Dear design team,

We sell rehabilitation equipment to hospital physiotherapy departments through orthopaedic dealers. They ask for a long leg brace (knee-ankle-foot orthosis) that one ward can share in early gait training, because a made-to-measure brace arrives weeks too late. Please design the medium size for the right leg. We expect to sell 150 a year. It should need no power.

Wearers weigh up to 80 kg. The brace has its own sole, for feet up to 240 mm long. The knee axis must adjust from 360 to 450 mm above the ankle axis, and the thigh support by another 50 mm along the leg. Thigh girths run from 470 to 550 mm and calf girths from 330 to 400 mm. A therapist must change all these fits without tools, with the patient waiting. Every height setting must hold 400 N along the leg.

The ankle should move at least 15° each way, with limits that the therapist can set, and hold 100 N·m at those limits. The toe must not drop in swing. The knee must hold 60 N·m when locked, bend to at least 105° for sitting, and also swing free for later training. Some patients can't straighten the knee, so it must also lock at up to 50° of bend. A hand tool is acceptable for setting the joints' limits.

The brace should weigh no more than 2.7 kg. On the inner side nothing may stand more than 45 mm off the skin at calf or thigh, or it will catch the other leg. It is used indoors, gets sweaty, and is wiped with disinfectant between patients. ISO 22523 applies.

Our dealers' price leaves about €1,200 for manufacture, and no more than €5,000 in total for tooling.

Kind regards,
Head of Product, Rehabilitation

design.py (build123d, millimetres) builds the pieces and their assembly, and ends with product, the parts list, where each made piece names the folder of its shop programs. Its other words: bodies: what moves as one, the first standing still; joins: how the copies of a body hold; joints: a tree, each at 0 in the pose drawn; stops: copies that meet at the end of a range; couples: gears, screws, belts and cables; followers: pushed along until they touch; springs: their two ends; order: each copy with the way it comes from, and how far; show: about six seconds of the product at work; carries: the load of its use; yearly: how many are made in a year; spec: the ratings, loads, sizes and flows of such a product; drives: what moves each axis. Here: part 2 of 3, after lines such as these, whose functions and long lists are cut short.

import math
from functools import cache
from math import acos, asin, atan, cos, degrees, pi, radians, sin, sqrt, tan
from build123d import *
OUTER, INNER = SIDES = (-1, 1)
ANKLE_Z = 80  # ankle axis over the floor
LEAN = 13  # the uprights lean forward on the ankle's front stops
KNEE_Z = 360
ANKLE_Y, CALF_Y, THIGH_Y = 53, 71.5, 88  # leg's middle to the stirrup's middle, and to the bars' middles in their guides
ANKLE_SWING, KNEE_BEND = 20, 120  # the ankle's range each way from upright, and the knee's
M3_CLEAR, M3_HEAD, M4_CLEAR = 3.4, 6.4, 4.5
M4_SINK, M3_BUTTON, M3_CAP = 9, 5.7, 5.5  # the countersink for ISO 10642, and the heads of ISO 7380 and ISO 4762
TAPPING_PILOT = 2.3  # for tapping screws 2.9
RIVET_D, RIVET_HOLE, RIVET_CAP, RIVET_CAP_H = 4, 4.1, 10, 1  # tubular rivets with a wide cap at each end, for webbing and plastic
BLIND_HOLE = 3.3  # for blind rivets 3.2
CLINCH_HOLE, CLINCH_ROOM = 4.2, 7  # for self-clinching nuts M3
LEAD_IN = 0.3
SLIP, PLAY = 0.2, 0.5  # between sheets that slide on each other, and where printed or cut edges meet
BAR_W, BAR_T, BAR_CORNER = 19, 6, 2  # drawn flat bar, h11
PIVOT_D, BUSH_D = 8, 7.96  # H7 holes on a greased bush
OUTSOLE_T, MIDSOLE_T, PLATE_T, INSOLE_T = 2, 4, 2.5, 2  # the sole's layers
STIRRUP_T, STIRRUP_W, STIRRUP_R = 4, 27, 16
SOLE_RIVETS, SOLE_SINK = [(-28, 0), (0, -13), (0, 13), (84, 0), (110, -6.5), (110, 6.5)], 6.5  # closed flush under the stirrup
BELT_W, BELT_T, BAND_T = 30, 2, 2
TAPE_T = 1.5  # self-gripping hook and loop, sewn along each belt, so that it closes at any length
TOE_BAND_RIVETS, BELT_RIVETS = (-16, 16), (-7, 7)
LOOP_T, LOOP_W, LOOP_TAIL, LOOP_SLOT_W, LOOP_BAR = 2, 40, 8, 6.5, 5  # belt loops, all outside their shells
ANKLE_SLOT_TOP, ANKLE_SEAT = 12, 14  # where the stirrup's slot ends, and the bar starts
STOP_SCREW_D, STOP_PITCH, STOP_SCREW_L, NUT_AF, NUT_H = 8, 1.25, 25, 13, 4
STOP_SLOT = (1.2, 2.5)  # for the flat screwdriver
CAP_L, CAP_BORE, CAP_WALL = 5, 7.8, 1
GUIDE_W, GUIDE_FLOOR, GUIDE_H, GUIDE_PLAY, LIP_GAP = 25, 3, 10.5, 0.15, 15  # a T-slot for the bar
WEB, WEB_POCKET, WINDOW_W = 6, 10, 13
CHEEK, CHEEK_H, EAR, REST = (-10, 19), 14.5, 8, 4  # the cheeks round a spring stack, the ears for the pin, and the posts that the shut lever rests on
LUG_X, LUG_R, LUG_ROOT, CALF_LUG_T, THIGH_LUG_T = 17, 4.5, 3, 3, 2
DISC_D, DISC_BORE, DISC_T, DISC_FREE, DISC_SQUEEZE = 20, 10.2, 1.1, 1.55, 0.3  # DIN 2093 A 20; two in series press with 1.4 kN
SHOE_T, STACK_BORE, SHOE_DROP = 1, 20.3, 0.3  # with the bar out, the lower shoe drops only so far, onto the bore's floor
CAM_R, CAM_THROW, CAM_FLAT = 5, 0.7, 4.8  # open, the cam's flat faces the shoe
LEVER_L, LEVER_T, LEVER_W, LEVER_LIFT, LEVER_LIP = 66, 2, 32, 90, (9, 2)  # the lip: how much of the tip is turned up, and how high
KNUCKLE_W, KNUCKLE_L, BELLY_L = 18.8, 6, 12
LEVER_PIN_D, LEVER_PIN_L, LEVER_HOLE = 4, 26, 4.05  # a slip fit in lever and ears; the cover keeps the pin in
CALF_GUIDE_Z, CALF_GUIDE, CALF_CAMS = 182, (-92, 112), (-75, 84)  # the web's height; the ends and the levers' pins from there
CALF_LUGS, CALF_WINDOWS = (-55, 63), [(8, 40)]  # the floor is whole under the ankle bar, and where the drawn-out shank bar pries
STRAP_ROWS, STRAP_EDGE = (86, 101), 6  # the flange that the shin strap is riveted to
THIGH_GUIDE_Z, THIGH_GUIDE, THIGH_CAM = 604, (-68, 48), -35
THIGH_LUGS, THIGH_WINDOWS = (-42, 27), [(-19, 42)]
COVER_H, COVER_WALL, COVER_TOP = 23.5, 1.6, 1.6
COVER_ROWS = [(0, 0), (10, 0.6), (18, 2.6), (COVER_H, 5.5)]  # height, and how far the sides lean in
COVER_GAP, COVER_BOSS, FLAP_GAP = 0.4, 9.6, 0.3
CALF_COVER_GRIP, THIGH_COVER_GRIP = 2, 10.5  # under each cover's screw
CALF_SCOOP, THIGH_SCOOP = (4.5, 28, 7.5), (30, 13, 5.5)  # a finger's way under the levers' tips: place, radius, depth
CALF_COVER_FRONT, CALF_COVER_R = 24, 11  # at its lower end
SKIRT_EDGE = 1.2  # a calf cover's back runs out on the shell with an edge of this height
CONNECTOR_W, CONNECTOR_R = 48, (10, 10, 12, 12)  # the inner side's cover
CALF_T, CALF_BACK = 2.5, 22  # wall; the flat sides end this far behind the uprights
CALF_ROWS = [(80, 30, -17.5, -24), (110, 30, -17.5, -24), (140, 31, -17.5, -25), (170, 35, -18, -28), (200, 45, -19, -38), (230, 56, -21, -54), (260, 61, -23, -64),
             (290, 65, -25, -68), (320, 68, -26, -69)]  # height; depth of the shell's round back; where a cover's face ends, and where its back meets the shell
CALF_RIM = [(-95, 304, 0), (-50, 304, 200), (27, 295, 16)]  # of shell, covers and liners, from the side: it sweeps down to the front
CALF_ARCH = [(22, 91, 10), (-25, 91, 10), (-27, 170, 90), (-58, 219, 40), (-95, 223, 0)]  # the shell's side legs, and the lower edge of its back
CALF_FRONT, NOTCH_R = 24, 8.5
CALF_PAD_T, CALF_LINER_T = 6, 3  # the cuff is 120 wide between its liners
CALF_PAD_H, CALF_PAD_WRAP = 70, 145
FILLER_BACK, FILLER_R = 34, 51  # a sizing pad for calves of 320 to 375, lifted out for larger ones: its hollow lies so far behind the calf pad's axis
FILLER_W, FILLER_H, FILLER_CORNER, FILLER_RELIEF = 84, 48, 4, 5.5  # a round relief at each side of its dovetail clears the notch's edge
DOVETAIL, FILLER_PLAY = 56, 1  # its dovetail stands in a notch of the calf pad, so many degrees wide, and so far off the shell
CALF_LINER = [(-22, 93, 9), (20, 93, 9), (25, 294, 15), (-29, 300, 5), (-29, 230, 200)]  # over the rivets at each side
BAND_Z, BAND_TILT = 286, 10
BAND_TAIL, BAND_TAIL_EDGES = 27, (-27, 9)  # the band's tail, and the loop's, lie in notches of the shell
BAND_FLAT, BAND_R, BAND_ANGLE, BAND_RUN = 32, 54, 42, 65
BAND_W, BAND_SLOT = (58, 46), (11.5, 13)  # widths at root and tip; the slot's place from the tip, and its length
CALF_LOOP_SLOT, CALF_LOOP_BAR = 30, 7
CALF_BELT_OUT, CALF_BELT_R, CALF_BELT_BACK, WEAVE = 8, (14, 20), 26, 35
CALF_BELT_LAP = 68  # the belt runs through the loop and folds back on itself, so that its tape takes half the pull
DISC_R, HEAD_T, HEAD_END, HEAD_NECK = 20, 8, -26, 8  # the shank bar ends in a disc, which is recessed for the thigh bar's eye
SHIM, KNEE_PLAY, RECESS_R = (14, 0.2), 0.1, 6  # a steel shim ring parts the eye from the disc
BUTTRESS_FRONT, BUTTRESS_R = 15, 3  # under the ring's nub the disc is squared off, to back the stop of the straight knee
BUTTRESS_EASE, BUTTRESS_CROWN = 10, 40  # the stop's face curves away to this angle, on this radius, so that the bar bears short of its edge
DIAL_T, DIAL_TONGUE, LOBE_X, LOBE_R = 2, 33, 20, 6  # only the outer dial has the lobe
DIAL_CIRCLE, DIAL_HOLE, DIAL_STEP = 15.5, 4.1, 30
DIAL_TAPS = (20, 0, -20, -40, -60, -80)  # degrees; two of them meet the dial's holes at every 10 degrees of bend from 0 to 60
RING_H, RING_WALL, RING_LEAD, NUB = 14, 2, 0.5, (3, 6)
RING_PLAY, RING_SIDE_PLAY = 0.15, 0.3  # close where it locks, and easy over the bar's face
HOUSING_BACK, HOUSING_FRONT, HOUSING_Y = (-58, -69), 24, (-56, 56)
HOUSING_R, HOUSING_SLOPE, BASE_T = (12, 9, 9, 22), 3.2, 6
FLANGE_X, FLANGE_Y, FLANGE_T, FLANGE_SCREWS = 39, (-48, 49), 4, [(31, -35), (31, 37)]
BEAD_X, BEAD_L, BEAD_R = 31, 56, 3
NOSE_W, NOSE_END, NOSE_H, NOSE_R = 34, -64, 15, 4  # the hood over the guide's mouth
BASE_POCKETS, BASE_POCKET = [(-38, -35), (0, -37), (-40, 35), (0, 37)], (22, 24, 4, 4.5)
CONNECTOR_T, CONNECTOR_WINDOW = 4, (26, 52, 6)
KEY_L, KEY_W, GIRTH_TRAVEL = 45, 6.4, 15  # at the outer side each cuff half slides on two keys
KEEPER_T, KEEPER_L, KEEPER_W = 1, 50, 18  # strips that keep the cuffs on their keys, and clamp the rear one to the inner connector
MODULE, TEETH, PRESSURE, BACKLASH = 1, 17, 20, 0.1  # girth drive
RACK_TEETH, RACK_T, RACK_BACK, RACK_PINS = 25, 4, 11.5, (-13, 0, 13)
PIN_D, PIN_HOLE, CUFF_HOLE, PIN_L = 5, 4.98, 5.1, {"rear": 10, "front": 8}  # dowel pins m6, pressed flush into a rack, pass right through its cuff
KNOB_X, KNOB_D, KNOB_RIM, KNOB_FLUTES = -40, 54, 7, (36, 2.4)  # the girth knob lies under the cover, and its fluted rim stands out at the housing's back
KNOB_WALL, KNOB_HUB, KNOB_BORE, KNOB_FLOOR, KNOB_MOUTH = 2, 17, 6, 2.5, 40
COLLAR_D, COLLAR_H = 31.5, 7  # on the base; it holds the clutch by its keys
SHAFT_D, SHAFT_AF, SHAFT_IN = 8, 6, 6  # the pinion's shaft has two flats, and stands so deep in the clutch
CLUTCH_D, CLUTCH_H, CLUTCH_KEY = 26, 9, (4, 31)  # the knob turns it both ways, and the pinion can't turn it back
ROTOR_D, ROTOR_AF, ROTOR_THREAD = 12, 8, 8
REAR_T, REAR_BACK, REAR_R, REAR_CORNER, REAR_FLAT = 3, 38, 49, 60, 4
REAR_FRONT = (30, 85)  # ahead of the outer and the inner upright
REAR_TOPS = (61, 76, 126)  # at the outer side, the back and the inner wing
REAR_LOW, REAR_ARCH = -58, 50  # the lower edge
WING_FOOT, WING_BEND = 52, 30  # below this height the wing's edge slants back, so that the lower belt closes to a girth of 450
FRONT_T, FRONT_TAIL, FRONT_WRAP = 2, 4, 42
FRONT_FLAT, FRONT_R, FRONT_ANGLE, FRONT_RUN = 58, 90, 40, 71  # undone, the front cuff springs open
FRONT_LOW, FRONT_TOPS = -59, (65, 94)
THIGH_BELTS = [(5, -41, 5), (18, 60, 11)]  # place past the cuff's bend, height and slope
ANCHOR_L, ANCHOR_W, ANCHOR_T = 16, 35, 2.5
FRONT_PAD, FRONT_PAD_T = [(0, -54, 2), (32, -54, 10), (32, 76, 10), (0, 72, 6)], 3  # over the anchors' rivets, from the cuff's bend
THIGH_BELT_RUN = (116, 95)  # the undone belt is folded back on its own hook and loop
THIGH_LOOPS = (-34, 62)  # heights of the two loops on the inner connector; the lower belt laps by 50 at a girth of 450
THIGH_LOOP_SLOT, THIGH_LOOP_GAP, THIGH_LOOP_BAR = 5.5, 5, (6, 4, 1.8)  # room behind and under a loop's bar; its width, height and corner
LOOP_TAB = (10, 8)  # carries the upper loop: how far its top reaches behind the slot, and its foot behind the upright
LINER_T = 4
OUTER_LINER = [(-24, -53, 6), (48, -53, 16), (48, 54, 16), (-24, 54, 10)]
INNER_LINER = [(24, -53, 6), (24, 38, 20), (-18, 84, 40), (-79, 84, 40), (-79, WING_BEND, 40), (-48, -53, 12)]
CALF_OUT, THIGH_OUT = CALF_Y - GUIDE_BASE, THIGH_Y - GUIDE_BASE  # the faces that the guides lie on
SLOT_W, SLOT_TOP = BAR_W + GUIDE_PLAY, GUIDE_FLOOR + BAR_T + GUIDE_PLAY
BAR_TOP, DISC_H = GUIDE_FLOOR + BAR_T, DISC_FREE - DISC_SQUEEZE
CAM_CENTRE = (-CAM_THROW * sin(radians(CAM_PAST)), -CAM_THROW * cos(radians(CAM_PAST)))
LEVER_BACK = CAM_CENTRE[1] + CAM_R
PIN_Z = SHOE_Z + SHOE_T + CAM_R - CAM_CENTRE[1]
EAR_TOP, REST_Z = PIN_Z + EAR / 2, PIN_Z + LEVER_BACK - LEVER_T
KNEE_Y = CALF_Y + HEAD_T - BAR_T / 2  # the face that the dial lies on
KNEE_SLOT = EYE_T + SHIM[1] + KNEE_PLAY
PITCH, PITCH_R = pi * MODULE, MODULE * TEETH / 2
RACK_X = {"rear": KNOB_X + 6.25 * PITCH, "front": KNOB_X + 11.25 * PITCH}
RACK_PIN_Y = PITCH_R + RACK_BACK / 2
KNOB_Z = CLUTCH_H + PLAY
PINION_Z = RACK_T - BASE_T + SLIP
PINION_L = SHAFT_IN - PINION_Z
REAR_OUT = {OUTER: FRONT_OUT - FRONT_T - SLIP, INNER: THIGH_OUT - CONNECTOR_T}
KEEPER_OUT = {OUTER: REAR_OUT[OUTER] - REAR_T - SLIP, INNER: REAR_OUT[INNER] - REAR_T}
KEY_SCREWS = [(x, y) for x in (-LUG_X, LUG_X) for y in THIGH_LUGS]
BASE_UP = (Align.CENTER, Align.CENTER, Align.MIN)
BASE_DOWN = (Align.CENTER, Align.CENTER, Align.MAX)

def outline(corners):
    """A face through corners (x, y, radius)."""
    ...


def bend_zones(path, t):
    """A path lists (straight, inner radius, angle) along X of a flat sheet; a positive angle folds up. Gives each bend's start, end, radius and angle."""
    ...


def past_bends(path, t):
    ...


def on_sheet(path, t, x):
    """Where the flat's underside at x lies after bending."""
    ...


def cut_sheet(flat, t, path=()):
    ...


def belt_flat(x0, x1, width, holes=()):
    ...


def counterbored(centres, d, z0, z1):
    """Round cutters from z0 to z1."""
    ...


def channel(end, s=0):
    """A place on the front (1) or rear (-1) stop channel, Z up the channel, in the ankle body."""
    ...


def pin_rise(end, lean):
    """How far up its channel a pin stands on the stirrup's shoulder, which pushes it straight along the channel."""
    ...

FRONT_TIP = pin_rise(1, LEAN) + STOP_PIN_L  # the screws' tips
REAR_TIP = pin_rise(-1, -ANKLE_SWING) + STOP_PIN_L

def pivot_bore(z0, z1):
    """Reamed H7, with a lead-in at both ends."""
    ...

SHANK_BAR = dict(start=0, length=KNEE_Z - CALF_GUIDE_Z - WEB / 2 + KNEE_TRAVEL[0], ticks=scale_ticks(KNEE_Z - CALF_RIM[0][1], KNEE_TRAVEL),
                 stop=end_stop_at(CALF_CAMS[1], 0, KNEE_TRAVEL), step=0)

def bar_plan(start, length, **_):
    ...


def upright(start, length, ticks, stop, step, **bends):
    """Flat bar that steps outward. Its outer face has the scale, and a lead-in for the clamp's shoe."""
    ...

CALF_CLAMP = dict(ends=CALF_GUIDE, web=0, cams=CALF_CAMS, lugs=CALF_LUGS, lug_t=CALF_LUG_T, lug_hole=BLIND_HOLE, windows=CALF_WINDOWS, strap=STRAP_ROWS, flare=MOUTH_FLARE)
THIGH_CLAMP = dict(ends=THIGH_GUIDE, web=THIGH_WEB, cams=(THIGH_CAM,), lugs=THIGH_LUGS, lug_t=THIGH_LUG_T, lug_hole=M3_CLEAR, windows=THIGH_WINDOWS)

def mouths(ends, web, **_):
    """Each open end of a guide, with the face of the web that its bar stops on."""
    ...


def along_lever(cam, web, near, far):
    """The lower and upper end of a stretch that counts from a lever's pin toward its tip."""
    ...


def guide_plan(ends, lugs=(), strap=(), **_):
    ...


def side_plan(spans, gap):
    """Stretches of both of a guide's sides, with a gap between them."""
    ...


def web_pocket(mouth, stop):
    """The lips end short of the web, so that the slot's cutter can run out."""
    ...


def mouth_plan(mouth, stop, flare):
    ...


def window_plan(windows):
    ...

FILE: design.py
def guide(ends, web, cams, lugs, lug_t, lug_hole, windows, strap=(), flare=0):
    with BuildPart() as rail:
        extrude(guide_plan(ends, lugs, strap), lug_t)
        extrude(guide_plan(ends), GUIDE_H)
        for stretch, gap, top in ((CHEEK, LIP_GAP, CHEEK_H), ((-EAR / 2, EAR / 2), SLOT_W, EAR_TOP), ((CHEEK[1] - REST, CHEEK[1]), SLOT_W, REST_Z)):
            extrude(side_plan([along_lever(y, web, *stretch) for y in cams], gap), top)
        add(counterbored([(0, y) for y in cams], STACK_BORE, BAR_TOP - SHOE_DROP, EAR_TOP), mode=Mode.SUBTRACT)
        for mouth, stop in mouths(ends, web):
            run = mouth - stop
            with Locations((0, stop + run / 2 + (WEB_POCKET if run > 0 else -WEB_POCKET) / 2, GUIDE_FLOOR)):
                Box(SLOT_W, abs(run), SLOT_TOP - GUIDE_FLOOR, align=BASE_UP, mode=Mode.SUBTRACT)
                Box(LIP_GAP, abs(run), GUIDE_H, align=BASE_UP, mode=Mode.SUBTRACT)
            extrude(web_pocket(mouth, stop).moved(Pos(0, 0, GUIDE_FLOOR)), GUIDE_H, mode=Mode.SUBTRACT)
            if flare:
                extrude(mouth_plan(mouth, stop, flare).moved(Pos(0, 0, GUIDE_FLOOR)), SLOT_TOP - GUIDE_FLOOR, dir=(0, 0, 1), mode=Mode.SUBTRACT)
        extrude(window_plan(windows), GUIDE_FLOOR, mode=Mode.SUBTRACT)
        with Locations(*[Pos(0, y, PIN_Z) * Rot(0, 90, 0) for y in cams]):
            Cylinder(LEVER_HOLE / 2, 2 * GUIDE_W, mode=Mode.SUBTRACT)
        for rows, d in ((lugs, lug_hole), (strap, RIVET_HOLE)):
            for y in rows:
                add(counterbored([(s * LUG_X, y) for s in SIDES], d, 0, lug_t), mode=Mode.SUBTRACT)
        add(counterbored([(0, web)], 3, 0, GUIDE_H), mode=Mode.SUBTRACT)  # M3, for the cover
    return rail.part


def make_calf_guide():
    return guide(**CALF_CLAMP)


def make_thigh_guide():
    return guide(**THIGH_CLAMP)


def lever_profile():
    under, (cx, cy), lip, rise = LEVER_BACK - LEVER_T, CAM_CENTRE, LEVER_L - LEVER_LIP[0], LEVER_LIP[1]
    belly = Vector(cx, cy) + Vector(0, -CAM_R).rotate(Axis.Z, 30)
    with BuildSketch() as profile:
        add(outline([(belly.X, belly.Y, 0), (BELLY_L, under, 7), (lip, under, 12), (LEVER_L, under + rise, 0.6),
                     (LEVER_L - 0.6, LEVER_BACK + rise, 0.9), (lip - 0.3, LEVER_BACK, 10), (cx, LEVER_BACK, 0)]))
        with Locations(CAM_CENTRE):
            Circle(CAM_R)
        split(bisect_by=Plane.YZ.offset(-CAM_FLAT))
    return profile.sketch


def make_lever():
    """Eccentric lever: X along it, Z along its pin."""
    with BuildPart() as lever:
        extrude(lever_profile(), LEVER_W / 2, both=True)
        with Locations(*[(0, 0, s * (LEVER_W + KNUCKLE_W) / 4) for s in SIDES]):
            Box(2 * KNUCKLE_L, 4 * CAM_R, (LEVER_W - KNUCKLE_W) / 2, mode=Mode.SUBTRACT)
        Cylinder(LEVER_HOLE / 2, LEVER_W, mode=Mode.SUBTRACT)
    return lever.part


def shoe_flat():
    """One lies on the bar and one under the cam, with the disc springs between them."""
    with BuildSketch() as flat:
        Circle(DISC_D / 2)
    return flat.sketch


def make_pressure_shoe():
    return cut_sheet(shoe_flat(), SHOE_T)


def cover_plan(backs, fronts, ends, radii, inset=0, back_inset=0):
    low, high = ends[0] + inset, ends[1] - inset
    corners = [(backs[0] + back_inset, low), (fronts[0] - inset, low), (fronts[1] - inset, high), (backs[1] + back_inset, high)]
    return outline([(x, y, r - inset / 2) for (x, y), r in zip(corners, radii)])


def domed(plan_at, wall):
    """A cover's outer body, or with a wall the room in it, from its plan at each inset."""
    with BuildPart() as body:
        for z, inset in COVER_ROWS:
            with BuildSketch(Plane.XY.offset(z * (1 - COVER_TOP / COVER_H) if wall else z)):
                add(plan_at(inset))
        loft()
    return body.part


def dome(slope=1, wall=0, **plan):
    """slope draws the back in further than the other sides."""
    return domed(lambda inset: cover_plan(**plan, inset=inset + wall, back_inset=slope * inset + wall), wall)


def clamp_cover(body, hollow, scoop, grip, ends, web, cams, **_):
    """A shell that goes on over a guide. Each lever lies flush in a window of its face, whose walls keep the pin in."""
    narrow, wide, inside = LEVER_PIN_L + 2 * FLAP_GAP, LEVER_W + 2 * FLAP_GAP, GUIDE_W + 2 * COVER_GAP
    (scoop_y, scoop_r, scoop_depth), hinge = scoop, EAR / 2 - SLIP
    scoop_at = Pos(0, scoop_y, COVER_H + scoop_r - scoop_depth) * Rot(0, 90, 0) * Rot(0, 0, 180)

    def along(width, near, far, low, high=2 * COVER_H):
        return [Solid.make_box(width, far - near, high - low, Plane((-width / 2, along_lever(y, web, near, far)[0], low))) for y in cams]

    with BuildPart() as room:
        add(hollow)
        add(along(wide + 2 * COVER_WALL, CHEEK[0], hinge, CHEEK_H + COVER_GAP), mode=Mode.SUBTRACT)  # the open lever stops on this
        add(along(wide + 2 * COVER_WALL, 0, LEVER_L, PIN_Z), mode=Mode.SUBTRACT)
        with Locations(scoop_at):
            Cylinder(scoop_r + COVER_TOP, wide + 2 * COVER_WALL, mode=Mode.SUBTRACT)
        add(counterbored([(0, web)], COVER_BOSS, GUIDE_H, COVER_H), mode=Mode.SUBTRACT)
    with BuildPart() as cover:
        add(body)
        add(room.part, mode=Mode.SUBTRACT)
        for window in ((narrow, -LEVER_BACK, hinge, GUIDE_H), (narrow, -CAM_R - SLIP, 0, GUIDE_H, PIN_Z), (wide, hinge, LEVER_L + FLAP_GAP, GUIDE_H)):
            add(along(*window), mode=Mode.SUBTRACT)
        with Locations(*[Pos(0, y, PIN_Z) * Rot(0, 90, 0) for y in cams]):
            Cylinder(CAM_R + SLIP, narrow, mode=Mode.SUBTRACT)  # room for the cam's swing
        with Locations(scoop_at):
            Cylinder(scoop_r, wide, mode=Mode.SUBTRACT)
        with Locations((0, sum(ends) / 2, 0)):
            Box(inside, ends[1] - ends[0] + 2 * COVER_GAP, 2 * GUIDE_H, mode=Mode.SUBTRACT)
        with Locations((0, web, COVER_H)):
            CounterBoreHole(M3_CLEAR / 2, M3_HEAD / 2, COVER_H - GUIDE_H - grip)
    return cover.part


def thigh_cover(shape):
    return clamp_cover(dome(**shape), dome(**shape, wall=COVER_WALL), THIGH_SCOOP, THIGH_COVER_GRIP, **THIGH_CLAMP)


def tapered(widths, ends, radii):
    return dict(backs=[-w / 2 for w in widths], fronts=[w / 2 for w in widths], ends=ends, radii=radii)


# ---------------------------------------------------------------- Calf cuff
CALF_PAD_R = CALF_OUT - CALF_T - CALF_PAD_T
CALF_PAD_PATH = [(2, CALF_PAD_R, CALF_PAD_WRAP)]
CALF_PAD_L = past_bends(CALF_PAD_PATH, CALF_PAD_T) + CALF_PAD_PATH[0][0]
BAND = Pos(0, 0, BAND_Z) * Rot(0, -BAND_TILT, 0)
BAND_RIVETS = [(p.X, p.Z) for p in ((BAND.inverse() * Pos(s * LUG_X, 0, CALF_GUIDE_Z + y)).position for y in STRAP_ROWS for s in SIDES)]
BAND_PATH = [(BAND_FLAT, BAND_R, -BAND_ANGLE)]
BAND_TIP = past_bends(BAND_PATH, BAND_T) + BAND_RUN
BAND_AT = Plane(origin=(0, BAND_T - CALF_OUT, 0), x_dir=(1, 0, 0), z_dir=(0, -1, 0)).location
CALF_BELT_AT = BAND_AT * on_sheet(BAND_PATH, BAND_T, BAND_TIP - BAND_RUN) * Pos(0, 0, BAND_T)


def calf_belt_path():
    """From its sewn end on the band, down through the band's slot, round the shin, through the loop at the inner side, and back."""
    middle, fold, (turn, ease) = 1.5 * BELT_T, TAPE_T + LOOP_T / 2, CALF_BELT_R
    slant = (BAND_T + BELT_T + TAPE_T - 2 * middle * (1 - cos(radians(WEAVE)))) / sin(radians(WEAVE))
    half = middle * sin(radians(WEAVE)) + slant * cos(radians(WEAVE)) / 2
    path = [(BAND_RUN - BAND_SLOT[0] - half, BELT_T, -WEAVE), (slant, BELT_T, WEAVE), (BAND_SLOT[0] - half + CALF_BELT_OUT, turn, BAND_ANGLE + CALF_BELT_BACK - 180)]
    reached = lambda: (CALF_BELT_AT * on_sheet(path, BELT_T, past_bends(path, BELT_T))).position
    left = CALF_OUT - LOOP_T - TAPE_T - BELT_T - reached().Y - ease * (1 - cos(radians(CALF_BELT_BACK)))
    path += [(left / sin(radians(CALF_BELT_BACK)), ease, -CALF_BELT_BACK)]
    to_loop = reached().X - CALF_LOOP_SLOT - LOOP_SLOT_W / 2
    return path + [(to_loop, fold, 180), (to_loop, ease + BELT_T + 2 * fold, CALF_BELT_BACK + degrees((LOOP_T - SLIP) / CALF_BELT_LAP))]


CALF_BELT_PATH = calf_belt_path()
CALF_BELT_L = past_bends(CALF_BELT_PATH, BELT_T) + CALF_BELT_LAP
CALF_TAPE = (1, CALF_BELT_L - 3)


@cache
def calf_last(wall=0):
    """The calf shell's outer body, or with a wall the last that it is formed over: flat under the guides, and flaring to the calf behind them."""
    half, (low, high) = CALF_OUT - wall, (CALF_ROWS[0][0], CALF_ROWS[-1][0])
    with BuildPart() as last:
        for z, depth, *_ in CALF_ROWS:
            with BuildSketch(Plane((-CALF_BACK, 0, z))):
                Ellipse(half, depth - wall, rotation=-90)
                split(bisect_by=Plane.YZ, keep=Keep.BOTTOM)
        loft()
        with Locations((-CALF_BACK, 0, low)):
            Box(CALF_BACK + CALF_FRONT + 10, 2 * half, high - low, align=(Align.MIN, Align.CENTER, Align.MIN))
    return last.part


def calf_notch():
    """Here the band's tail, and the loop's, take the shell's place on the guides' flanges."""
    _, crest, front = CALF_RIM
    tail = lambda x: (BAND * Pos(x, 0, BAND_TAIL_EDGES[0] - PLAY)).position
    heel, tip = tail(-BAND_TAIL - PLAY), tail(LUG_X + 2)
    x = heel.X - (crest[1] - heel.Z) * tan(radians(BAND_TILT))
    return [(tip.X, tip.Z, 3), (heel.X, heel.Z, NOTCH_R), (x, crest[1] + (front[1] - crest[1]) * (x - crest[0]) / (front[0] - crest[0]), 3)]


def calf_trim():
    """The shell from the side."""
    return outline([*CALF_ARCH[::-1], *calf_notch(), *CALF_RIM[1::-1]])


def make_calf_shell():
    with BuildPart() as shell:
        add(calf_last())
        extrude(Plane.XZ * calf_trim(), 2 * CALF_OUT, both=True, mode=Mode.INTERSECT)
        add(calf_last(CALF_T), mode=Mode.SUBTRACT)
        with Locations(*[Pos(s * LUG_X, 0, CALF_GUIDE_Z + y) * Rot(90, 0, 0) for y in CALF_LUGS for s in SIDES]):
            Cylinder(BLIND_HOLE / 2, 4 * CALF_OUT, mode=Mode.SUBTRACT)
    return shell.part


def behind_skirt(wall):
    """What lies behind a calf cover's back, which falls from its face to the shell, steeply at the lower end and nearly tangent to it toward the top; in the outer guide's coordinates."""
    sections = []
    for z, depth, face, foot in CALF_ROWS:
        turn = asin((-foot - CALF_BACK) / depth)
        out = Vector(-sin(turn) / depth, cos(turn) / CALF_OUT).normalized()
        start, end = Vector(face, COVER_H + 0.1), Vector(foot, CALF_OUT * (cos(turn) - 1)) + out * (SKIRT_EDGE + SLIP)
        run = end - start
        curve = Edge.make_bezier(*[start + Vector(a * run.X, b * run.Y) for a, b in ((0, 0), (0.3, 0.03), (0.62, 0.45), (1, 1))])
        points = [curve @ (k / 8) + Vector(0, 0, wall).cross(curve % (k / 8)) for k in range(9)]
        first, under, far = points[0], points[-1] - out * 4, -2 * CALF_OUT
        closure = Wire.make_polygon([points[-1], under, (under.X, -CALF_OUT), (far, -CALF_OUT), (far, 2 * COVER_H), (first.X, 2 * COVER_H), first], close=False)
        sections.append(Plane.XZ.offset(CALF_GUIDE_Z - z) * Wire([Edge.make_spline(points, parameters=list(range(9))), *closure.edges()]))
    return Solid.make_loft(sections)


def calf_cover_body(wall=0):
    low, rim = CALF_GUIDE[0], [(x, z - CALF_GUIDE_Z, r) for x, z, r in CALF_RIM]

    def plan_at(inset):
        with BuildSketch() as plan:
            add(outline([(rim[0][0], low, 0), (CALF_COVER_FRONT, low, CALF_COVER_R), *rim[::-1]]))
            if inset + wall:
                offset(amount=-inset - wall)
        return plan.sketch

    with BuildPart() as body:
        add(domed(plan_at, wall))
        extrude(plan_at(0), CALF_OUT / 2, dir=(0, 0, -1))
        add(behind_skirt(wall), mode=Mode.SUBTRACT)
    return body.part


@cache
def make_calf_cover():
    """Widens upward, and blends into the shell."""
    with BuildPart() as cover:
        add(clamp_cover(calf_cover_body(), calf_cover_body(COVER_WALL), CALF_SCOOP, CALF_COVER_GRIP, **CALF_CLAMP))
        add(Pos(0, -CALF_GUIDE_Z, -CALF_OUT) * Rot(-90, 0, 0) * calf_last(-SLIP), mode=Mode.SUBTRACT)
        with Locations((0, CALF_GUIDE[1])):
            Box(BAR_W + 2 * PLAY, BAR_W, 2 * (BAR_TOP + PLAY), mode=Mode.SUBTRACT)  # the shank bar's way in
    return cover.part


def make_inner_calf_cover():
    with BuildPart() as cover:
        add(make_calf_cover())
        mirror(about=Plane.YZ, mode=Mode.REPLACE)
    return cover.part


def calf_pad_flat():
    """The notch's square-cut sides close in as the pad is bent, and so make a dovetail."""
    with BuildSketch() as flat:
        RectangleRounded(CALF_PAD_L, CALF_PAD_H, 12, align=(Align.MIN, Align.CENTER))
        with Locations((CALF_PAD_L / 2, CALF_PAD_H / 2)):
            Rectangle(radians(DOVETAIL) * (CALF_PAD_R + CALF_PAD_T / 2) + 2 * SLIP, 2 * FILLER_H, mode=Mode.SUBTRACT)
    return flat.sketch


def make_calf_pad():
    return cut_sheet(calf_pad_flat(), CALF_PAD_T, CALF_PAD_PATH)


def filler_plan(relief=FILLER_RELIEF):
    """A crescent between the calf pad and a slim calf, with a dovetail on its back; X points to the toe."""
    flank = Vector(-2 * CALF_OUT, 0).rotate(Axis.Z, DOVETAIL / 2)
    with BuildSketch() as plan:
        Circle(CALF_PAD_R + CALF_PAD_T - FILLER_PLAY)
        Polygon((0, 0), (flank.X, -flank.Y), flank, align=None, mode=Mode.INTERSECT)
        Circle(CALF_PAD_R - SLIP)
        Rectangle(CALF_OUT, FILLER_W, align=(Align.MAX, Align.CENTER), mode=Mode.INTERSECT)
        with Locations((FILLER_R - FILLER_BACK, 0)):
            Circle(FILLER_R, mode=Mode.SUBTRACT)
        fillet([v for v in plan.vertices() if abs(abs(v.Y) - FILLER_W / 2) < 0.01], FILLER_CORNER)
        if relief:
            with Locations(*[Rot(0, 0, s * DOVETAIL / 2) * Pos(SLIP - CALF_PAD_R, -s * relief) for s in SIDES]):
                Circle(relief, mode=Mode.SUBTRACT)
    return plan.sketch


def make_calf_filler():
    with BuildPart() as filler:
        extrude(filler_plan(), FILLER_H, dir=(0, 0, 1))
    return filler.part


def make_calf_liner():
    return cut_sheet(outline(CALF_LINER), CALF_LINER_T)


def strap_end_flat(corners, slot_at, slot_l):
    """The tail that is riveted to a calf guide's flange, with its further corners, and a slot for the belt."""
    low, high = BAND_TAIL_EDGES
    with BuildSketch() as flat:
        add(outline([(6, high, 4), (-BAND_TAIL, high, 5), (-BAND_TAIL, low, NOTCH_R), *corners]))
        with Locations((slot_at, 0)):
            RectangleRounded(slot_l, BELT_W + 2, 1, mode=Mode.SUBTRACT)
        with Locations(*BAND_RIVETS):
            Circle(RIVET_HOLE / 2, mode=Mode.SUBTRACT)
    return flat.sketch


def calf_band_flat():
    root, tip = (w / 2 for w in BAND_W)
    corners = [(CALF_FRONT, BAND_TAIL_EDGES[0], 6), (BAND_FLAT - 1, -root, 2), (BAND_TIP, -tip, 6), (BAND_TIP, tip, 6), (20, root, 14)]
    return strap_end_flat(corners, BAND_TIP - BAND_SLOT[0], BAND_SLOT[1])


def make_calf_band():
    return cut_sheet(calf_band_flat(), BAND_T, BAND_PATH)


def calf_loop_flat():
    end, half = CALF_LOOP_SLOT + LOOP_SLOT_W / 2 + CALF_LOOP_BAR, LOOP_W / 2 + 1
    return strap_end_flat([(20, BAND_TAIL_EDGES[0], 10), (end, -half, 6), (end, half, 6), (20, half, 8)], CALF_LOOP_SLOT, LOOP_SLOT_W)


def make_calf_loop():
    return cut_sheet(calf_loop_flat(), LOOP_T)


def calf_belt_flat():
    return belt_flat(0, CALF_BELT_L, BELT_W)


def make_calf_belt():
    return cut_sheet(calf_belt_flat(), BELT_T, CALF_BELT_PATH)


# ---------------------------------------------------------------- Knee: origin on the pivot, Y up the leg, Z outward
def on_dial(angle):
    return (DIAL_CIRCLE * cos(radians(angle)), DIAL_CIRCLE * sin(radians(angle)))


DIAL_HOLES = [on_dial(-k * DIAL_STEP) for k in range(5)]
DIAL_SEATS = DIAL_HOLES[:3:2]  # the two that meet taps when the knee is locked straight


def head_taps(front):
    """In a shank bar, whose X points down the leg; front is 1 where the knee's front lies toward +Y, and -1 in the inner bar."""
    return [(-y, front * x) for x, y in map(on_dial, DIAL_TAPS)]


def shank_plan(front):
    corner = Vector(-DISC_R, BUTTRESS_FRONT)
    touch = (corner.normalized() * DISC_R).rotate(Axis.Z, -degrees(acos(DISC_R / corner.length)))
    buttress = [(0, 0, 0), (touch.X, touch.Y, 0), (corner.X, corner.Y, BUTTRESS_R), (-DISC_R, 0, 0)]
    with BuildSketch() as plan:
        add(bar_plan(**SHANK_BAR))
        Circle(DISC_R)
        fillet([v for v in plan.vertices() if abs(abs(v.Y) - BAR_W / 2) < 0.01 and v.X < DISC_R], HEAD_NECK)
        add(outline([(x, front * y, r) for x, y, r in buttress][::front]))
    return plan.sketch


def recess_plan(front):
    """The eye's swing: one wall stops the knee when straight, and the other at full bend."""
    straight, flexed = (Vector(-2 * DISC_R, 0).rotate(Axis.Z, angle) for angle in (0, KNEE_BEND))
    apex = Vector(BAR_W / 2 / tan(radians(KNEE_BEND / 2)), BAR_W / 2)
    edge = Vector(-DISC_R, BAR_W / 2)
    away = edge + Vector(-DISC_R / 2, 0).rotate(Axis.Z, -BUTTRESS_EASE)
    corners = [(apex, RECESS_R), (edge, BUTTRESS_CROWN), (away, 0), (apex + (straight + flexed) * 2, 0), (apex + flexed, 0)]
    return outline([(p.X, front * p.Y, r) for p, r in corners][::front])


@cache
def make_shank_bar():
    """Its upper end is the knee's lower head; with the dial screwed on, that is a fork round the thigh bar's eye."""
    step = HEAD_T - BAR_T
    with BuildPart() as head:
        extrude(shank_plan(1), HEAD_T, dir=(0, 0, 1))
        split(bisect_by=Plane.YZ.offset(step - HEAD_END), keep=Keep.BOTTOM)
        with Locations(Pos(step - HEAD_END, 0, HEAD_T) * Rot(90, 0, 0)):
            Cylinder(step, 2 * DISC_R, mode=Mode.SUBTRACT)
    with BuildPart() as bar:
        add(upright(**SHANK_BAR))
        add(head.part)
        extrude(recess_plan(1).moved(Pos(0, 0, HEAD_T - KNEE_SLOT)), HEAD_T, dir=(0, 0, 1), mode=Mode.SUBTRACT)
        add(pivot_bore(0, HEAD_T - KNEE_SLOT), mode=Mode.SUBTRACT)
        add(counterbored(head_taps(1), 4, 0, HEAD_T), mode=Mode.SUBTRACT)  # M4
    return bar.part


def make_inner_shank_bar():
    with BuildPart() as bar:
        add(make_shank_bar())
        mirror(about=Plane.XZ, mode=Mode.REPLACE)
    return bar.part


def dial_plan(lobe):
    """A disc whose tongue reaches up into the lock ring."""
    with BuildSketch() as plan:
        Circle(DIAL_TONGUE)
        Rectangle(BAR_W, 2 * DIAL_TONGUE, align=(Align.CENTER, Align.MIN), mode=Mode.INTERSECT)
        fillet(plan.vertices().group_by(Axis.Y)[-1], 1.5)
        Circle(DISC_R)
        if lobe:
            with Locations((LOBE_X, 0)):
                Circle(LOBE_R)
        fillet([v for v in plan.vertices() if abs(Vector(v).length - DISC_R) < 0.01 and abs(v.Y) > 1], 3)
    return plan.sketch


def dial(lobe):
    with BuildPart() as disc:
        extrude(dial_plan(lobe), DIAL_T, dir=(0, 0, 1))
        add(counterbored([(0, 0)], PIVOT_D, 0, DIAL_T), mode=Mode.SUBTRACT)  # reamed H7
        add(counterbored(DIAL_HOLES, DIAL_HOLE, 0, DIAL_T), mode=Mode.SUBTRACT)
    return disc.part


def make_dial():
    return dial(lobe=True)


def make_inner_dial():
    return dial(lobe=False)


RING_WINDOW = (BAR_W + RING_PLAY, BAR_T + RING_SIDE_PLAY)


def ring_plan():
    x, y = BAR_W / 2 + RING_WALL, BAR_T / 2 + RING_WALL
    side = [(-x - PLAY, y, 2.5), (x - 1, y, 3), (x + NUB[0], NUB[1] / 2, 2)]
    return outline([(a, -b, r) for a, b, r in side] + side[::-1])


def make_lock_ring():
    """Slides down the thigh bar over the dial's tongue; the nub in front is for the finger."""
    with BuildPart() as ring:
        extrude(ring_plan(), RING_H, dir=(0, 0, 1))
        Box(*RING_WINDOW, RING_H, align=BASE_UP, mode=Mode.SUBTRACT)
        for face in (Plane.XY, Plane(origin=(0, 0, RING_H), x_dir=(1, 0, 0), z_dir=(0, 0, -1))):
            with BuildSketch(face):
                RectangleRounded(*(w + 2 * RING_LEAD for w in RING_WINDOW), RING_LEAD + 0.5)
            extrude(amount=RING_LEAD + 0.2, taper=45, mode=Mode.SUBTRACT)
    return ring.part


# ---------------------------------------------------------------- Thigh cuff and girth drive
HOUSING = dict(backs=HOUSING_BACK, fronts=(HOUSING_FRONT, HOUSING_FRONT), ends=HOUSING_Y, radii=HOUSING_R)
CONNECTOR = tapered((CONNECTOR_W, CONNECTOR_W), HOUSING_Y, CONNECTOR_R)
RACK_L = RACK_TEETH * PITCH
_corner = REAR_R + REAR_T
_back = (sum(REAR_OUT.values()) / 2 - _corner * (1 - cos(radians(REAR_CORNER))) - REAR_FLAT * sin(radians(REAR_CORNER))) / cos(radians(REAR_CORNER))
REAR_PATH = [(REAR_BACK, REAR_R, REAR_CORNER), (REAR_FLAT, _back - REAR_T, 180 - 2 * REAR_CORNER), (REAR_FLAT, REAR_R, REAR_CORNER)]
REAR_SPAN = past_bends(REAR_PATH, REAR_T) + REAR_BACK
FRONT_PATH = [(FRONT_TAIL, _corner + SLIP, -FRONT_WRAP), (REAR_BACK + FRONT_FLAT, FRONT_R, -FRONT_ANGLE)]
FRONT_UPRIGHT = bend_zones(FRONT_PATH, FRONT_T)[0][1] + REAR_BACK  # where the upright crosses the flat
FRONT_ANCHORS = [(past_bends(FRONT_PATH, FRONT_T) + x, z, slope) for x, z, slope in THIGH_BELTS]
THIGH_BELT_PATH = [(THIGH_BELT_RUN[0], BELT_T, 180)]
THIGH_BELT_L = past_bends(THIGH_BELT_PATH, BELT_T) + THIGH_BELT_RUN[1]
THIGH_TAPE = (ANCHOR_L / 2 + SLIP, THIGH_BELT_L - 3)


def flange_plan():
    return outline([(HOUSING_FRONT - 6, FLANGE_Y[0], 0), (FLANGE_X, FLANGE_Y[0], 10), (FLANGE_X, FLANGE_Y[1], 10), (HOUSING_FRONT - 6, FLANGE_Y[1], 0)])


def make_housing_base():
    """The plate under the outer thigh guide, with two keys that stand in the cuffs' slots."""
    depth = THIGH_OUT - KEEPER_OUT[OUTER]
    back, front = RACK_X["rear"] - RACK_L / 2 - PLAY, RACK_X["front"] + RACK_L / 2 + PLAY
    with BuildSketch() as plan:
        add(cover_plan(**HOUSING))
        add(flange_plan())
    with BuildPart() as base:
        extrude(plan.sketch, BASE_T, dir=(0, 0, -1))
        with BuildSketch():
            with Locations(*[(0, y) for y in THIGH_LUGS]):
                SlotOverall(KEY_L, KEY_W)
        extrude(amount=-depth)
        chamfer(base.edges().group_by(Axis.Z)[0], LEAD_IN)
        add(counterbored(KEY_SCREWS, M3_CLEAR, -depth, 0), mode=Mode.SUBTRACT)
        with Locations(((back + front) / 2, 0, PINION_Z)):  # room for the racks and the pinion
            Box(front - back, 2 * (PITCH_R + RACK_BACK + SLIP), BASE_T, align=BASE_DOWN, mode=Mode.SUBTRACT)
        add(counterbored([(KNOB_X, 0)], SHAFT_D + PLAY, -BASE_T, 0), mode=Mode.SUBTRACT)
        add(counterbored(FLANGE_SCREWS, TAPPING_PILOT, -BASE_T, 0), mode=Mode.SUBTRACT)
        with BuildSketch():
            with Locations(*BASE_POCKETS):
                RectangleRounded(*BASE_POCKET[:3])
        extrude(amount=-BASE_POCKET[3], mode=Mode.SUBTRACT)
        with BuildSketch():
            with Locations((KNOB_X, 0)):
                Circle(COLLAR_D / 2)
                Circle((CLUTCH_D + PLAY) / 2, mode=Mode.SUBTRACT)
                Rectangle(CLUTCH_KEY[0] + PLAY, 2 * COLLAR_D, mode=Mode.SUBTRACT)
        extrude(amount=COLLAR_H)
    return base.part


def clutch_plan():
    with BuildSketch() as plan:
        Circle(CLUTCH_D / 2)
        Rectangle(*CLUTCH_KEY)
    return plan.sketch

def make_housing_cover():
    with BuildPart() as flange:
        extrude(flange_plan(), FLANGE_T, dir=(0, 0, 1))
        fillet(flange.edges().group_by(Axis.Z)[-1], 2)
        with BuildSketch(Plane.XY.offset(FLANGE_T - 1)):
            with Locations((BEAD_X, sum(y for _, y in FLANGE_SCREWS) / 2)):
                SlotOverall(BEAD_L, 2 * BEAD_R, rotation=90)
        extrude(amount=BEAD_R + 1)
        fillet(flange.edges().group_by(Axis.Z)[-1], BEAD_R - 0.5)
        split(bisect_by=Plane.YZ.offset(HOUSING_FRONT - 1))
    with BuildPart() as nose:
        with BuildSketch():
            with Locations((0, NOSE_END + NOSE_W / 2)):
                RectangleRounded(NOSE_W, NOSE_W, 2 * NOSE_R)
        extrude(amount=NOSE_H)
        fillet(nose.edges().group_by(Axis.Z)[-1], NOSE_R)
        add(dome(**HOUSING, slope=HOUSING_SLOPE, wall=COVER_WALL / 2), mode=Mode.SUBTRACT)
        Box(GUIDE_W + 2 * COVER_GAP, -2 * THIGH_GUIDE[0], GUIDE_H, align=BASE_UP, mode=Mode.SUBTRACT)
    with BuildPart() as cover:
        add(thigh_cover(dict(HOUSING, slope=HOUSING_SLOPE)))
        add(nose.part)
        add(flange.part)
        with Locations((KNOB_X - KNOB_D / 2, 0)):
            Box(KNOB_D / 2, KNOB_MOUTH, 2 * (KNOB_RIM + PLAY), mode=Mode.SUBTRACT)
        add(counterbored(FLANGE_SCREWS, M3_CLEAR, 0, FLANGE_T), mode=Mode.SUBTRACT)
        with BuildSketch():
            add(guide_plan(**THIGH_CLAMP))
            offset(amount=COVER_GAP)
        extrude(amount=2 * THIGH_LUG_T + COVER_GAP, mode=Mode.SUBTRACT)
    return cover.part


def make_connector_base():
    """Screwed fast to the rear cuff, so that the inner upright takes its half of the knee's moment. Its front edge, toward -X, carries the belts' loops."""
    (bar_w, bar_h, corner), span = THIGH_LOOP_BAR, BELT_W + 2
    root, reach = -CONNECTOR_W / 2 - PLAY, THIGH_LOOP_SLOT + bar_w
    top, high = THIGH_LOOP_GAP + bar_h - CONNECTOR_T, THIGH_LOOPS[1] + span / 2 + bar_w
    arms = [y + s * (span + bar_w) / 2 for y in THIGH_LOOPS for s in SIDES]
    with BuildPart() as base:
        with BuildSketch():
            add(cover_plan(**CONNECTOR))
            add(outline([(root, HOUSING_Y[0], 0), (LOOP_TAB[1], HOUSING_Y[0], 0), (LOOP_TAB[1], HOUSING_Y[1], 0), (root + LOOP_TAB[0], high, 6), (root, high, 0)]))
            with Locations(*[(root, y) for y in arms]):
                Rectangle(reach, bar_w)
            with Locations((0, sum(THIGH_LUGS) / 2)):
                RectangleRounded(*CONNECTOR_WINDOW, mode=Mode.SUBTRACT)
            with Locations(*KEY_SCREWS):
                Circle(M3_CLEAR / 2, mode=Mode.SUBTRACT)
        extrude(amount=-CONNECTOR_T)
        with BuildSketch(Plane.XY.offset(-CONNECTOR_T)):
            with Locations(*[(root - reach / 2, y) for y in arms]):
                RectangleRounded(reach, bar_w, corner)
        extrude(amount=CONNECTOR_T + top)
        with BuildSketch(*[Plane.XZ.offset(-y) for y in THIGH_LOOPS]):
            with Locations((root - reach + bar_w / 2, top - bar_h / 2)):
                RectangleRounded(bar_w, bar_h, corner)
        extrude(amount=(span + bar_w) / 2, both=True)
    return base.part


def make_connector_cover():
    return thigh_cover(CONNECTOR)


def keeper_flat():
    with BuildSketch() as flat:
        RectangleRounded(KEEPER_L, KEEPER_W, 5)
        with Locations(*[(s * LUG_X, 0) for s in SIDES]):
            Circle(CLINCH_HOLE / 2, mode=Mode.SUBTRACT)
    return flat.sketch


def make_keeper():
    return cut_sheet(keeper_flat(), KEEPER_T)


def liner_flat(corners):
    with BuildSketch() as flat:
        add(outline(corners))
        with Locations(*KEY_SCREWS):
            Circle(CLINCH_ROOM / 2, mode=Mode.SUBTRACT)
    return flat.sketch


def make_outer_liner():
    return cut_sheet(liner_flat(OUTER_LINER), LINER_T)


def make_inner_liner():
    return cut_sheet(liner_flat(INNER_LINER), LINER_T)


def pinion_teeth():
    base, root, tip = PITCH_R * cos(radians(PRESSURE)), PITCH_R - 1.25 * MODULE, PITCH_R + MODULE
    roll = lambda r: tan(acos(base / r)) - acos(base / r)
    half = lambda r: degrees((PITCH / 2 - BACKLASH) / (2 * PITCH_R) + roll(PITCH_R) - roll(max(r, base)))
    flank = [base + (tip - base) * k / 5 for k in range(6)]
    with BuildSketch() as wheel:
        with BuildLine():
            for k in range(TEETH):
                at = lambda r, turn: Vector(r, 0).rotate(Axis.Z, 360 * k / TEETH + turn)
                for s in SIDES:
                    Line(at(root, s * half(root)), at(base, s * half(base)))
                    Spline(*[at(r, s * half(r)) for r in flank])
                ThreePointArc(at(tip, -half(tip)), at(tip, 0), at(tip, half(tip)))
                ThreePointArc(at(root, half(root)), at(root, 180 / TEETH), at(root, 360 / TEETH - half(root)))
        make_face()
    return wheel.sketch


def make_pinion():
    with BuildPart() as pinion:
        extrude(pinion_teeth(), RACK_T, dir=(0, 0, -1))
        Cylinder(SHAFT_D / 2, PINION_L, align=BASE_UP)
        chamfer(pinion.edges().group_by(Axis.Z)[-1], LEAD_IN)
        with Locations(*[(s * (SHAFT_AF + SHAFT_D) / 2, 0, PINION_L) for s in SIDES]):
            Box(SHAFT_D, SHAFT_D, SHAFT_IN, align=BASE_DOWN, mode=Mode.SUBTRACT)
    return pinion.part


def rack_blank():
    with BuildSketch() as blank:
        with Locations((0, (RACK_BACK - MODULE) / 2)):
            Rectangle(RACK_L, RACK_BACK + MODULE)
    return blank.sketch


def make_rack():
    """The pitch line lies on X, and the teeth point to -Y."""
    gap = lambda y: (PITCH / 2 + BACKLASH) / 2 - y * tan(radians(PRESSURE))
    root, tip = 1.25 * MODULE, -MODULE
    with BuildPart() as rack:
        with BuildSketch():
            add(rack_blank())
            with GridLocations(PITCH, 0, RACK_TEETH, 1):
                Polygon((-gap(tip), tip), (gap(tip), tip), (gap(root), root), (-gap(root), root), align=None, mode=Mode.SUBTRACT)
            with Locations(*[(x, RACK_BACK / 2) for x in RACK_PINS]):
                Circle(PIN_HOLE / 2, mode=Mode.SUBTRACT)
        extrude(amount=RACK_T)
    return rack.part


def two_flats(d, across):
    with BuildSketch() as section:
        Circle(d / 2)
        Rectangle(across, d, mode=Mode.INTERSECT)
    return section.sketch


def make_knob():
    """A bell over the clutch, with a fluted rim for the thumb."""
    bell, (flutes, flute_d) = COLLAR_D / 2 + PLAY, KNOB_FLUTES
    rim, crown, top = KNOB_D / 2 - 2 * KNOB_WALL, KNOB_Z + KNOB_WALL, KNOB_Z + KNOB_BORE + KNOB_FLOOR
    with BuildPart() as knob:
        with BuildSketch(Plane.XZ):
            Polygon((M3_CLEAR / 2, KNOB_Z), (bell, KNOB_Z), (bell, PLAY), (KNOB_D / 2, PLAY), (KNOB_D / 2, KNOB_RIM), (rim, KNOB_RIM), (rim, PLAY + KNOB_WALL),
                    (bell + KNOB_WALL, PLAY + KNOB_WALL), (bell + KNOB_WALL, crown), (KNOB_HUB / 2, crown), (KNOB_HUB / 2, top), (M3_CLEAR / 2, top), align=None)
        revolve(axis=Axis.Z)
        with PolarLocations(KNOB_D / 2, flutes):
            Cylinder(flute_d / 2, KNOB_RIM, align=BASE_UP, mode=Mode.SUBTRACT)
        extrude(two_flats(ROTOR_D + PLAY, ROTOR_AF + COVER_GAP), KNOB_Z + KNOB_BORE, mode=Mode.SUBTRACT)
    return knob.part


def cuff_slots(upright_at, other_rack, pins_y):
    """Two slots whose ends meet the keys at both ends of the cuff's travel, and one that the other rack's pins pass in."""
    with BuildSketch() as slots:
        with Locations(*[(upright_at + GIRTH_TRAVEL / 2, y) for y in THIGH_LUGS]):
            SlotOverall(KEY_L + GIRTH_TRAVEL, KEY_W + PLAY)
        with Locations((upright_at + other_rack + GIRTH_TRAVEL, pins_y)):
            SlotCenterToCenter(RACK_PINS[-1] - RACK_PINS[0] + 2 * GIRTH_TRAVEL, PIN_D + 1)
    return slots.sketch


REAR_PIN_HOLES = [(-RACK_X["rear"] - x, RACK_PIN_Y) for x in RACK_PINS]
FRONT_PIN_HOLES = [(FRONT_UPRIGHT + RACK_X["front"] + x, -RACK_PIN_Y) for x in RACK_PINS]


def rear_cuff_flat(pin_hole=CUFF_HOLE):
    """X runs from the outer upright round the back to the inner wing."""
    far, (near_front, far_front) = REAR_SPAN, REAR_FRONT
    with BuildSketch() as flat:
        add(outline([(-near_front, REAR_LOW, 10), (REAR_BACK, REAR_LOW, 40), (REAR_BACK + 50, REAR_LOW + REAR_ARCH, 90), (far - REAR_BACK - 50, REAR_LOW + REAR_ARCH, 90),
                     (far - REAR_BACK, REAR_LOW, 40), (far + WING_FOOT, REAR_LOW, 8), (far + far_front, WING_BEND, 40), (far + far_front, REAR_TOPS[2], 66),
                     (far / 2, REAR_TOPS[1], 400), (REAR_BACK, REAR_TOPS[0], 200), (-near_front, REAR_TOPS[0], 10)]))
        add(cuff_slots(0, -RACK_X["front"], -RACK_PIN_Y), mode=Mode.SUBTRACT)
        with Locations(*[(far + x, y) for x, y in KEY_SCREWS]):
            Circle(M3_CLEAR / 2, mode=Mode.SUBTRACT)
        if pin_hole:
            with Locations(*REAR_PIN_HOLES):
                Circle(pin_hole / 2, mode=Mode.SUBTRACT)
    return flat.sketch


def make_rear_cuff():
    return cut_sheet(rear_cuff_flat(), REAR_T, REAR_PATH)


def front_cuff_flat(pin_hole=CUFF_HOLE):
    tip, bar = past_bends(FRONT_PATH, FRONT_T) + FRONT_RUN, FRONT_UPRIGHT
    with BuildSketch() as flat:
        add(outline([(0, FRONT_TOPS[0] - 30, 12), (bar - REAR_BACK, FRONT_LOW, 14), (tip, FRONT_LOW, 16),
                     (tip, FRONT_TOPS[1], 4), (bar + FLANGE_X, FRONT_TOPS[0], 300), (0, FRONT_TOPS[0] + 2, 6)]))
        add(cuff_slots(bar, RACK_X["rear"], RACK_PIN_Y), mode=Mode.SUBTRACT)
        with Locations(*[Pos(x, z) * Rot(0, 0, slope) * Pos(0, y) for x, z, slope in FRONT_ANCHORS for y in BELT_RIVETS]):
            Circle(RIVET_HOLE / 2, mode=Mode.SUBTRACT)
        if pin_hole:
            with Locations(*FRONT_PIN_HOLES):
                Circle(pin_hole / 2, mode=Mode.SUBTRACT)
    return flat.sketch


def make_front_cuff():
    return cut_sheet(front_cuff_flat(), FRONT_T, FRONT_PATH)


def make_front_pad():
    return cut_sheet(outline(FRONT_PAD), FRONT_PAD_T)


def thigh_belt_flat():
    return belt_flat(-ANCHOR_L / 2, THIGH_BELT_L, BELT_W, [(0, y) for y in BELT_RIVETS])


def make_thigh_belt():
    return cut_sheet(thigh_belt_flat(), BELT_T, THIGH_BELT_PATH)


def make_belt_anchor():
    """A cap over the belt's riveted end."""
    with BuildPart() as anchor:
        with BuildSketch():
            RectangleRounded(ANCHOR_L, ANCHOR_W, 3)
        extrude(amount=BELT_T + ANCHOR_T)
        fillet(anchor.edges().group_by(Axis.Z)[-1], 1.5)
        extrude(belt_flat(-ANCHOR_L, ANCHOR_L, BELT_W + 2 * SLIP), BELT_T, mode=Mode.SUBTRACT)
        add(counterbored([(0, y) for y in BELT_RIVETS], RIVET_HOLE + SLIP, 0, BELT_T + ANCHOR_T), mode=Mode.SUBTRACT)
    return anchor.part


# ---------------------------------------------------------------- Standard parts
def turned(profile, socket=None):
    """A round part from its half section (radius, z), with a hexagon socket (across flats, top, depth)."""
    with BuildPart() as part:
        with BuildSketch(Plane.XZ):
            Polygon(*profile, align=None)
        revolve(axis=Axis.Z)
        if socket:
            with BuildSketch(Plane.XY.offset(socket[1])):
                RegularPolygon(socket[0] / 2, 6, major_radius=False)
            extrude(amount=-socket[2], mode=Mode.SUBTRACT)
    return part.part


def screw_tip(d, length):
    return [(0, -length), (0.4 * d, -length), (d / 2, 0.1 * d - length)]


def sunk_screw(length):
    """ISO 10642 M4"""
    return turned([*screw_tip(4, length), (2, -2.48), (4.48, 0), (0, 0)], (2.5, 0, 1.8))


def button_screw(d, length):
    """ISO 7380"""
    r, h = 0.95 * d, 0.55 * d
    with BuildPart() as screw:
        with BuildSketch(Plane.XZ):
            with BuildLine():
                Polyline((0.4 * d, h), (0, h), *screw_tip(d, length), (d / 2, 0), (r, 0), (r, 0.15 * h))
                ThreePointArc((r, 0.15 * h), (0.72 * d, 0.67 * h), (0.4 * d, h))
            make_face()
        revolve(axis=Axis.Z)
        with BuildSketch(Plane.XY.offset(h)):
            RegularPolygon((d + 1) / 4, 6, major_radius=False)
        extrude(amount=-0.6 * h, mode=Mode.SUBTRACT)
    return screw.part


def dowel(d, length):
    """ISO 2338 and ISO 8734"""
    r, c = d / 2, d / 10
    return turned([(0, 0), (r - c, 0), (r, c), (r, length - c), (r - c, length), (0, length)])


def make_end_stop():
    """ISO 4762 M3"""
    return turned([*screw_tip(3, 5), (1.5, 0), (M3_CAP / 2, 0), (M3_CAP / 2, 3), (0, 3)], (2.5, 3, 1.3))


def make_flange_screw():
    return turned([(0, -9.5), (0.3, -9.5), (1.45, -7.2), (1.45, 0), (2.75, 0), (2.75, 1.4), (1.8, 2.4), (0, 2.4)], (2, 2.4, 1.2))


def make_stop_screw():
    """ISO 4766 M8"""
    with BuildPart() as screw:
        add(turned([*screw_tip(STOP_SCREW_D, STOP_SCREW_L), (STOP_SCREW_D / 2, 0), (0, 0)]))
        Box(STOP_SLOT[0], STOP_SCREW_D, STOP_SLOT[1], align=BASE_DOWN, mode=Mode.SUBTRACT)
    return screw.part


def make_lock_nut():
    """ISO 4035 M8"""
    with BuildPart() as nut:
        with BuildSketch():
            RegularPolygon(NUT_AF / 2, 6, major_radius=False, rotation=30)
            Circle(STOP_SCREW_D / 2, mode=Mode.SUBTRACT)
        extrude(amount=NUT_H)
    return nut.part


def make_screw_cap():
    r = CAP_BORE / 2
    return turned([(0, 0), (r, 0), (r, -CAP_L), (r + CAP_WALL, -CAP_L), (r + CAP_WALL, 0), (r, CAP_WALL), (0, CAP_WALL)])


def make_disc_spring():
    """DIN 2093, as squeezed by the shut lever."""
    return turned([(DISC_D / 2, 0), (DISC_D / 2, DISC_T), (DISC_BORE / 2, DISC_H), (DISC_BORE / 2, DISC_H - DISC_T)])


def cap_rivet(grip):
    """Post and cap as set, drawn as one, from z = 0 to -grip."""
    end = [(0, RIVET_CAP_H), (RIVET_CAP / 2 - 1.5, RIVET_CAP_H), (RIVET_CAP / 2, 0.4), (RIVET_CAP / 2, 0), (RIVET_D / 2, 0)]
    return turned(end + [(r, -grip - z) for r, z in end[::-1]])


def make_sole_rivet():
    """A flat head on z = 0; the tail is upset into the stirrup's countersink."""
    r, grip, sink = RIVET_D / 2, PLATE_T + STIRRUP_T, SOLE_SINK / 2
    return turned([(0, RIVET_CAP_H), (RIVET_CAP / 2 - 1, RIVET_CAP_H), (RIVET_CAP / 2, 0.5), (RIVET_CAP / 2, 0), (r, 0), (r, sink - r - grip), (sink, -grip), (0, -grip)])


def make_clinch_nut():
    return turned([(1.5, -0.9), (CLINCH_HOLE / 2, -0.9), (CLINCH_HOLE / 2, 0), (3.15, 0), (3.15, 1.5), (1.5, 1.5)])


def make_clutch_case():
    with BuildPart() as case:
        extrude(clutch_plan(), CLUTCH_H)
        Cylinder(ROTOR_D / 2 + 0.05, CLUTCH_H, align=BASE_UP, mode=Mode.SUBTRACT)
    return case.part


def make_clutch_rotor():
    with BuildPart() as rotor:
        Cylinder(ROTOR_D / 2, KNOB_Z, align=BASE_UP)
        extrude(two_flats(ROTOR_D, ROTOR_AF), KNOB_Z + KNOB_BORE)
        extrude(two_flats(SHAFT_D + 0.05, SHAFT_AF + 0.05), SHAFT_IN + PLAY, mode=Mode.SUBTRACT)
        with Locations((0, 0, KNOB_Z + KNOB_BORE)):
            Cylinder(1.5, ROTOR_THREAD, align=BASE_DOWN, mode=Mode.SUBTRACT)  # M3
    return rotor.part


# Blind rivets with a dome head: body, the stack that it is set in, head, the head's rim and crown, the set blind end, mandrel
SHELL_RIVET = dict(d=3.2, grip=CALF_T + CALF_LUG_T, head=6.7, rim=0.45, crown=1.3, bulb=4.6, mandrel=2)
STRAP_RIVET = dict(d=4, grip=BAND_T + CALF_LUG_T, head=8.4, rim=0.6, crown=1.7, bulb=5.8, mandrel=2.45)


def blind_rivet_body(d, grip, head, rim, crown, bulb, mandrel):
    bore, back = mandrel / 2, -grip
    with BuildPart() as body:
        with BuildSketch(Plane.XZ):
            with BuildLine():
                Polyline((head / 2, rim), (head / 2, 0), (d / 2, 0), (d / 2, back))
                Spline((d / 2, back), (bulb / 2, back - 0.4 * d), (0.54 * d, back - d), tangents=((1, 0), (-0.2, -1)))  # swollen by the mandrel
                Polyline((0.54 * d, back - d), (bore, back - d), (bore, crown))
                ThreePointArc((bore, crown), (0.32 * head, rim + 0.72 * (crown - rim)), (head / 2, rim))
            make_face()
        revolve(axis=Axis.Z)
    return body.part


def blind_rivet_mandrel(d, grip, crown, mandrel, **_):
    top, tail = 0.3 * crown, -grip - d
    with BuildPart() as stem:
        with Locations((0, 0, (top + tail) / 2)):
            Cylinder(mandrel / 2, top - tail)  # broken off inside the head
        with Locations((0, 0, tail - 0.2 * d)):
            Cylinder(0.46 * d, 0.4 * d)
        fillet(stem.edges().group_by(Axis.Z)[0], 0.25 * d)
    return stem.part


BALL_PLUNGER_D = 2.5  # smooth sleeve, pressed in
BALL_PLUNGER_L = 5  # body length, without the nose
BALL_PLUNGER_NOSE = 2  # ball diameter
BALL_PLUNGER_S = 0.65  # stroke; the nose stands out as far


def make_ball_plunger_body():
    r = BALL_PLUNGER_NOSE / 2
    lip = 0.12 * r
    mouth = math.sqrt(r * r - max(0, r - BALL_PLUNGER_S - lip) ** 2) + 0.02
    with BuildPart() as body:
        with Locations((0, 0, -BALL_PLUNGER_L / 2)):
            Cylinder(BALL_PLUNGER_D / 2, BALL_PLUNGER_L)
        chamfer(body.edges().filter_by(GeomType.CIRCLE), 0.05 * BALL_PLUNGER_D)
        with Locations((0, 0, -lip / 2)):
            Cylinder(mouth, lip, mode=Mode.SUBTRACT)  # rolled in, keeps the ball
        with Locations((0, 0, -lip - 0.3 * BALL_PLUNGER_L)):
            Cylinder(r + 0.05, 0.6 * BALL_PLUNGER_L, mode=Mode.SUBTRACT)  # room for the spring
    return body.part


def make_ball_plunger_ball():
    with BuildPart() as ball:
        with Locations((0, 0, BALL_PLUNGER_S - BALL_PLUNGER_NOSE / 2)):
            Sphere(BALL_PLUNGER_NOSE / 2)
    return ball.part


# ---------------------------------------------------------------- Places
LEG = Pos(0, 0, ANKLE_Z) * Rot(0, LEAN, 0)
FLIP = Rot(180, 0, 0)


def frame(origin, x_dir, z_dir):
    return Plane(origin=origin, x_dir=x_dir, z_dir=z_dir).location


def beside(side, y, z=0):
    """On that side of the leg: Y up, Z outward."""
    return frame((0, side * y, z), (-side, 0, 0), (0, side, 0))


ANKLES = {s: LEG * beside(s, ANKLE_Y) for s in SIDES}
KNEES = {s: LEG * beside(s, KNEE_Y, KNEE_Z) for s in SIDES}
CALF_GUIDES = {s: LEG * beside(s, CALF_OUT, CALF_GUIDE_Z) for s in SIDES}
THIGH_GUIDES = {s: LEG * beside(s, THIGH_OUT, THIGH_GUIDE_Z) for s in SIDES}
CHANNELS = [(s, end) for end in (1, -1) for s in SIDES]  # the front ones, then the rear ones
in_channel = lambda s, end, height: ANKLES[s] * channel(-s * end, height)
SCREW_TOPS = [in_channel(s, end, (FRONT_TIP if end > 0 else REAR_TIP) + STOP_SCREW_L) for s, end in CHANNELS]
PINS = [in_channel(s, end, pin_rise(end, LEAN)) for s, end in CHANNELS]
ANKLE_BARS = [ANKLES[s] * Pos(0, ANKLE_SEAT) * Rot(0, 0, 90) for s in SIDES]
SHANK_BARS = [KNEES[s] * Pos(0, 0, -HEAD_T) * Rot(0, 0, -90) for s in SIDES]
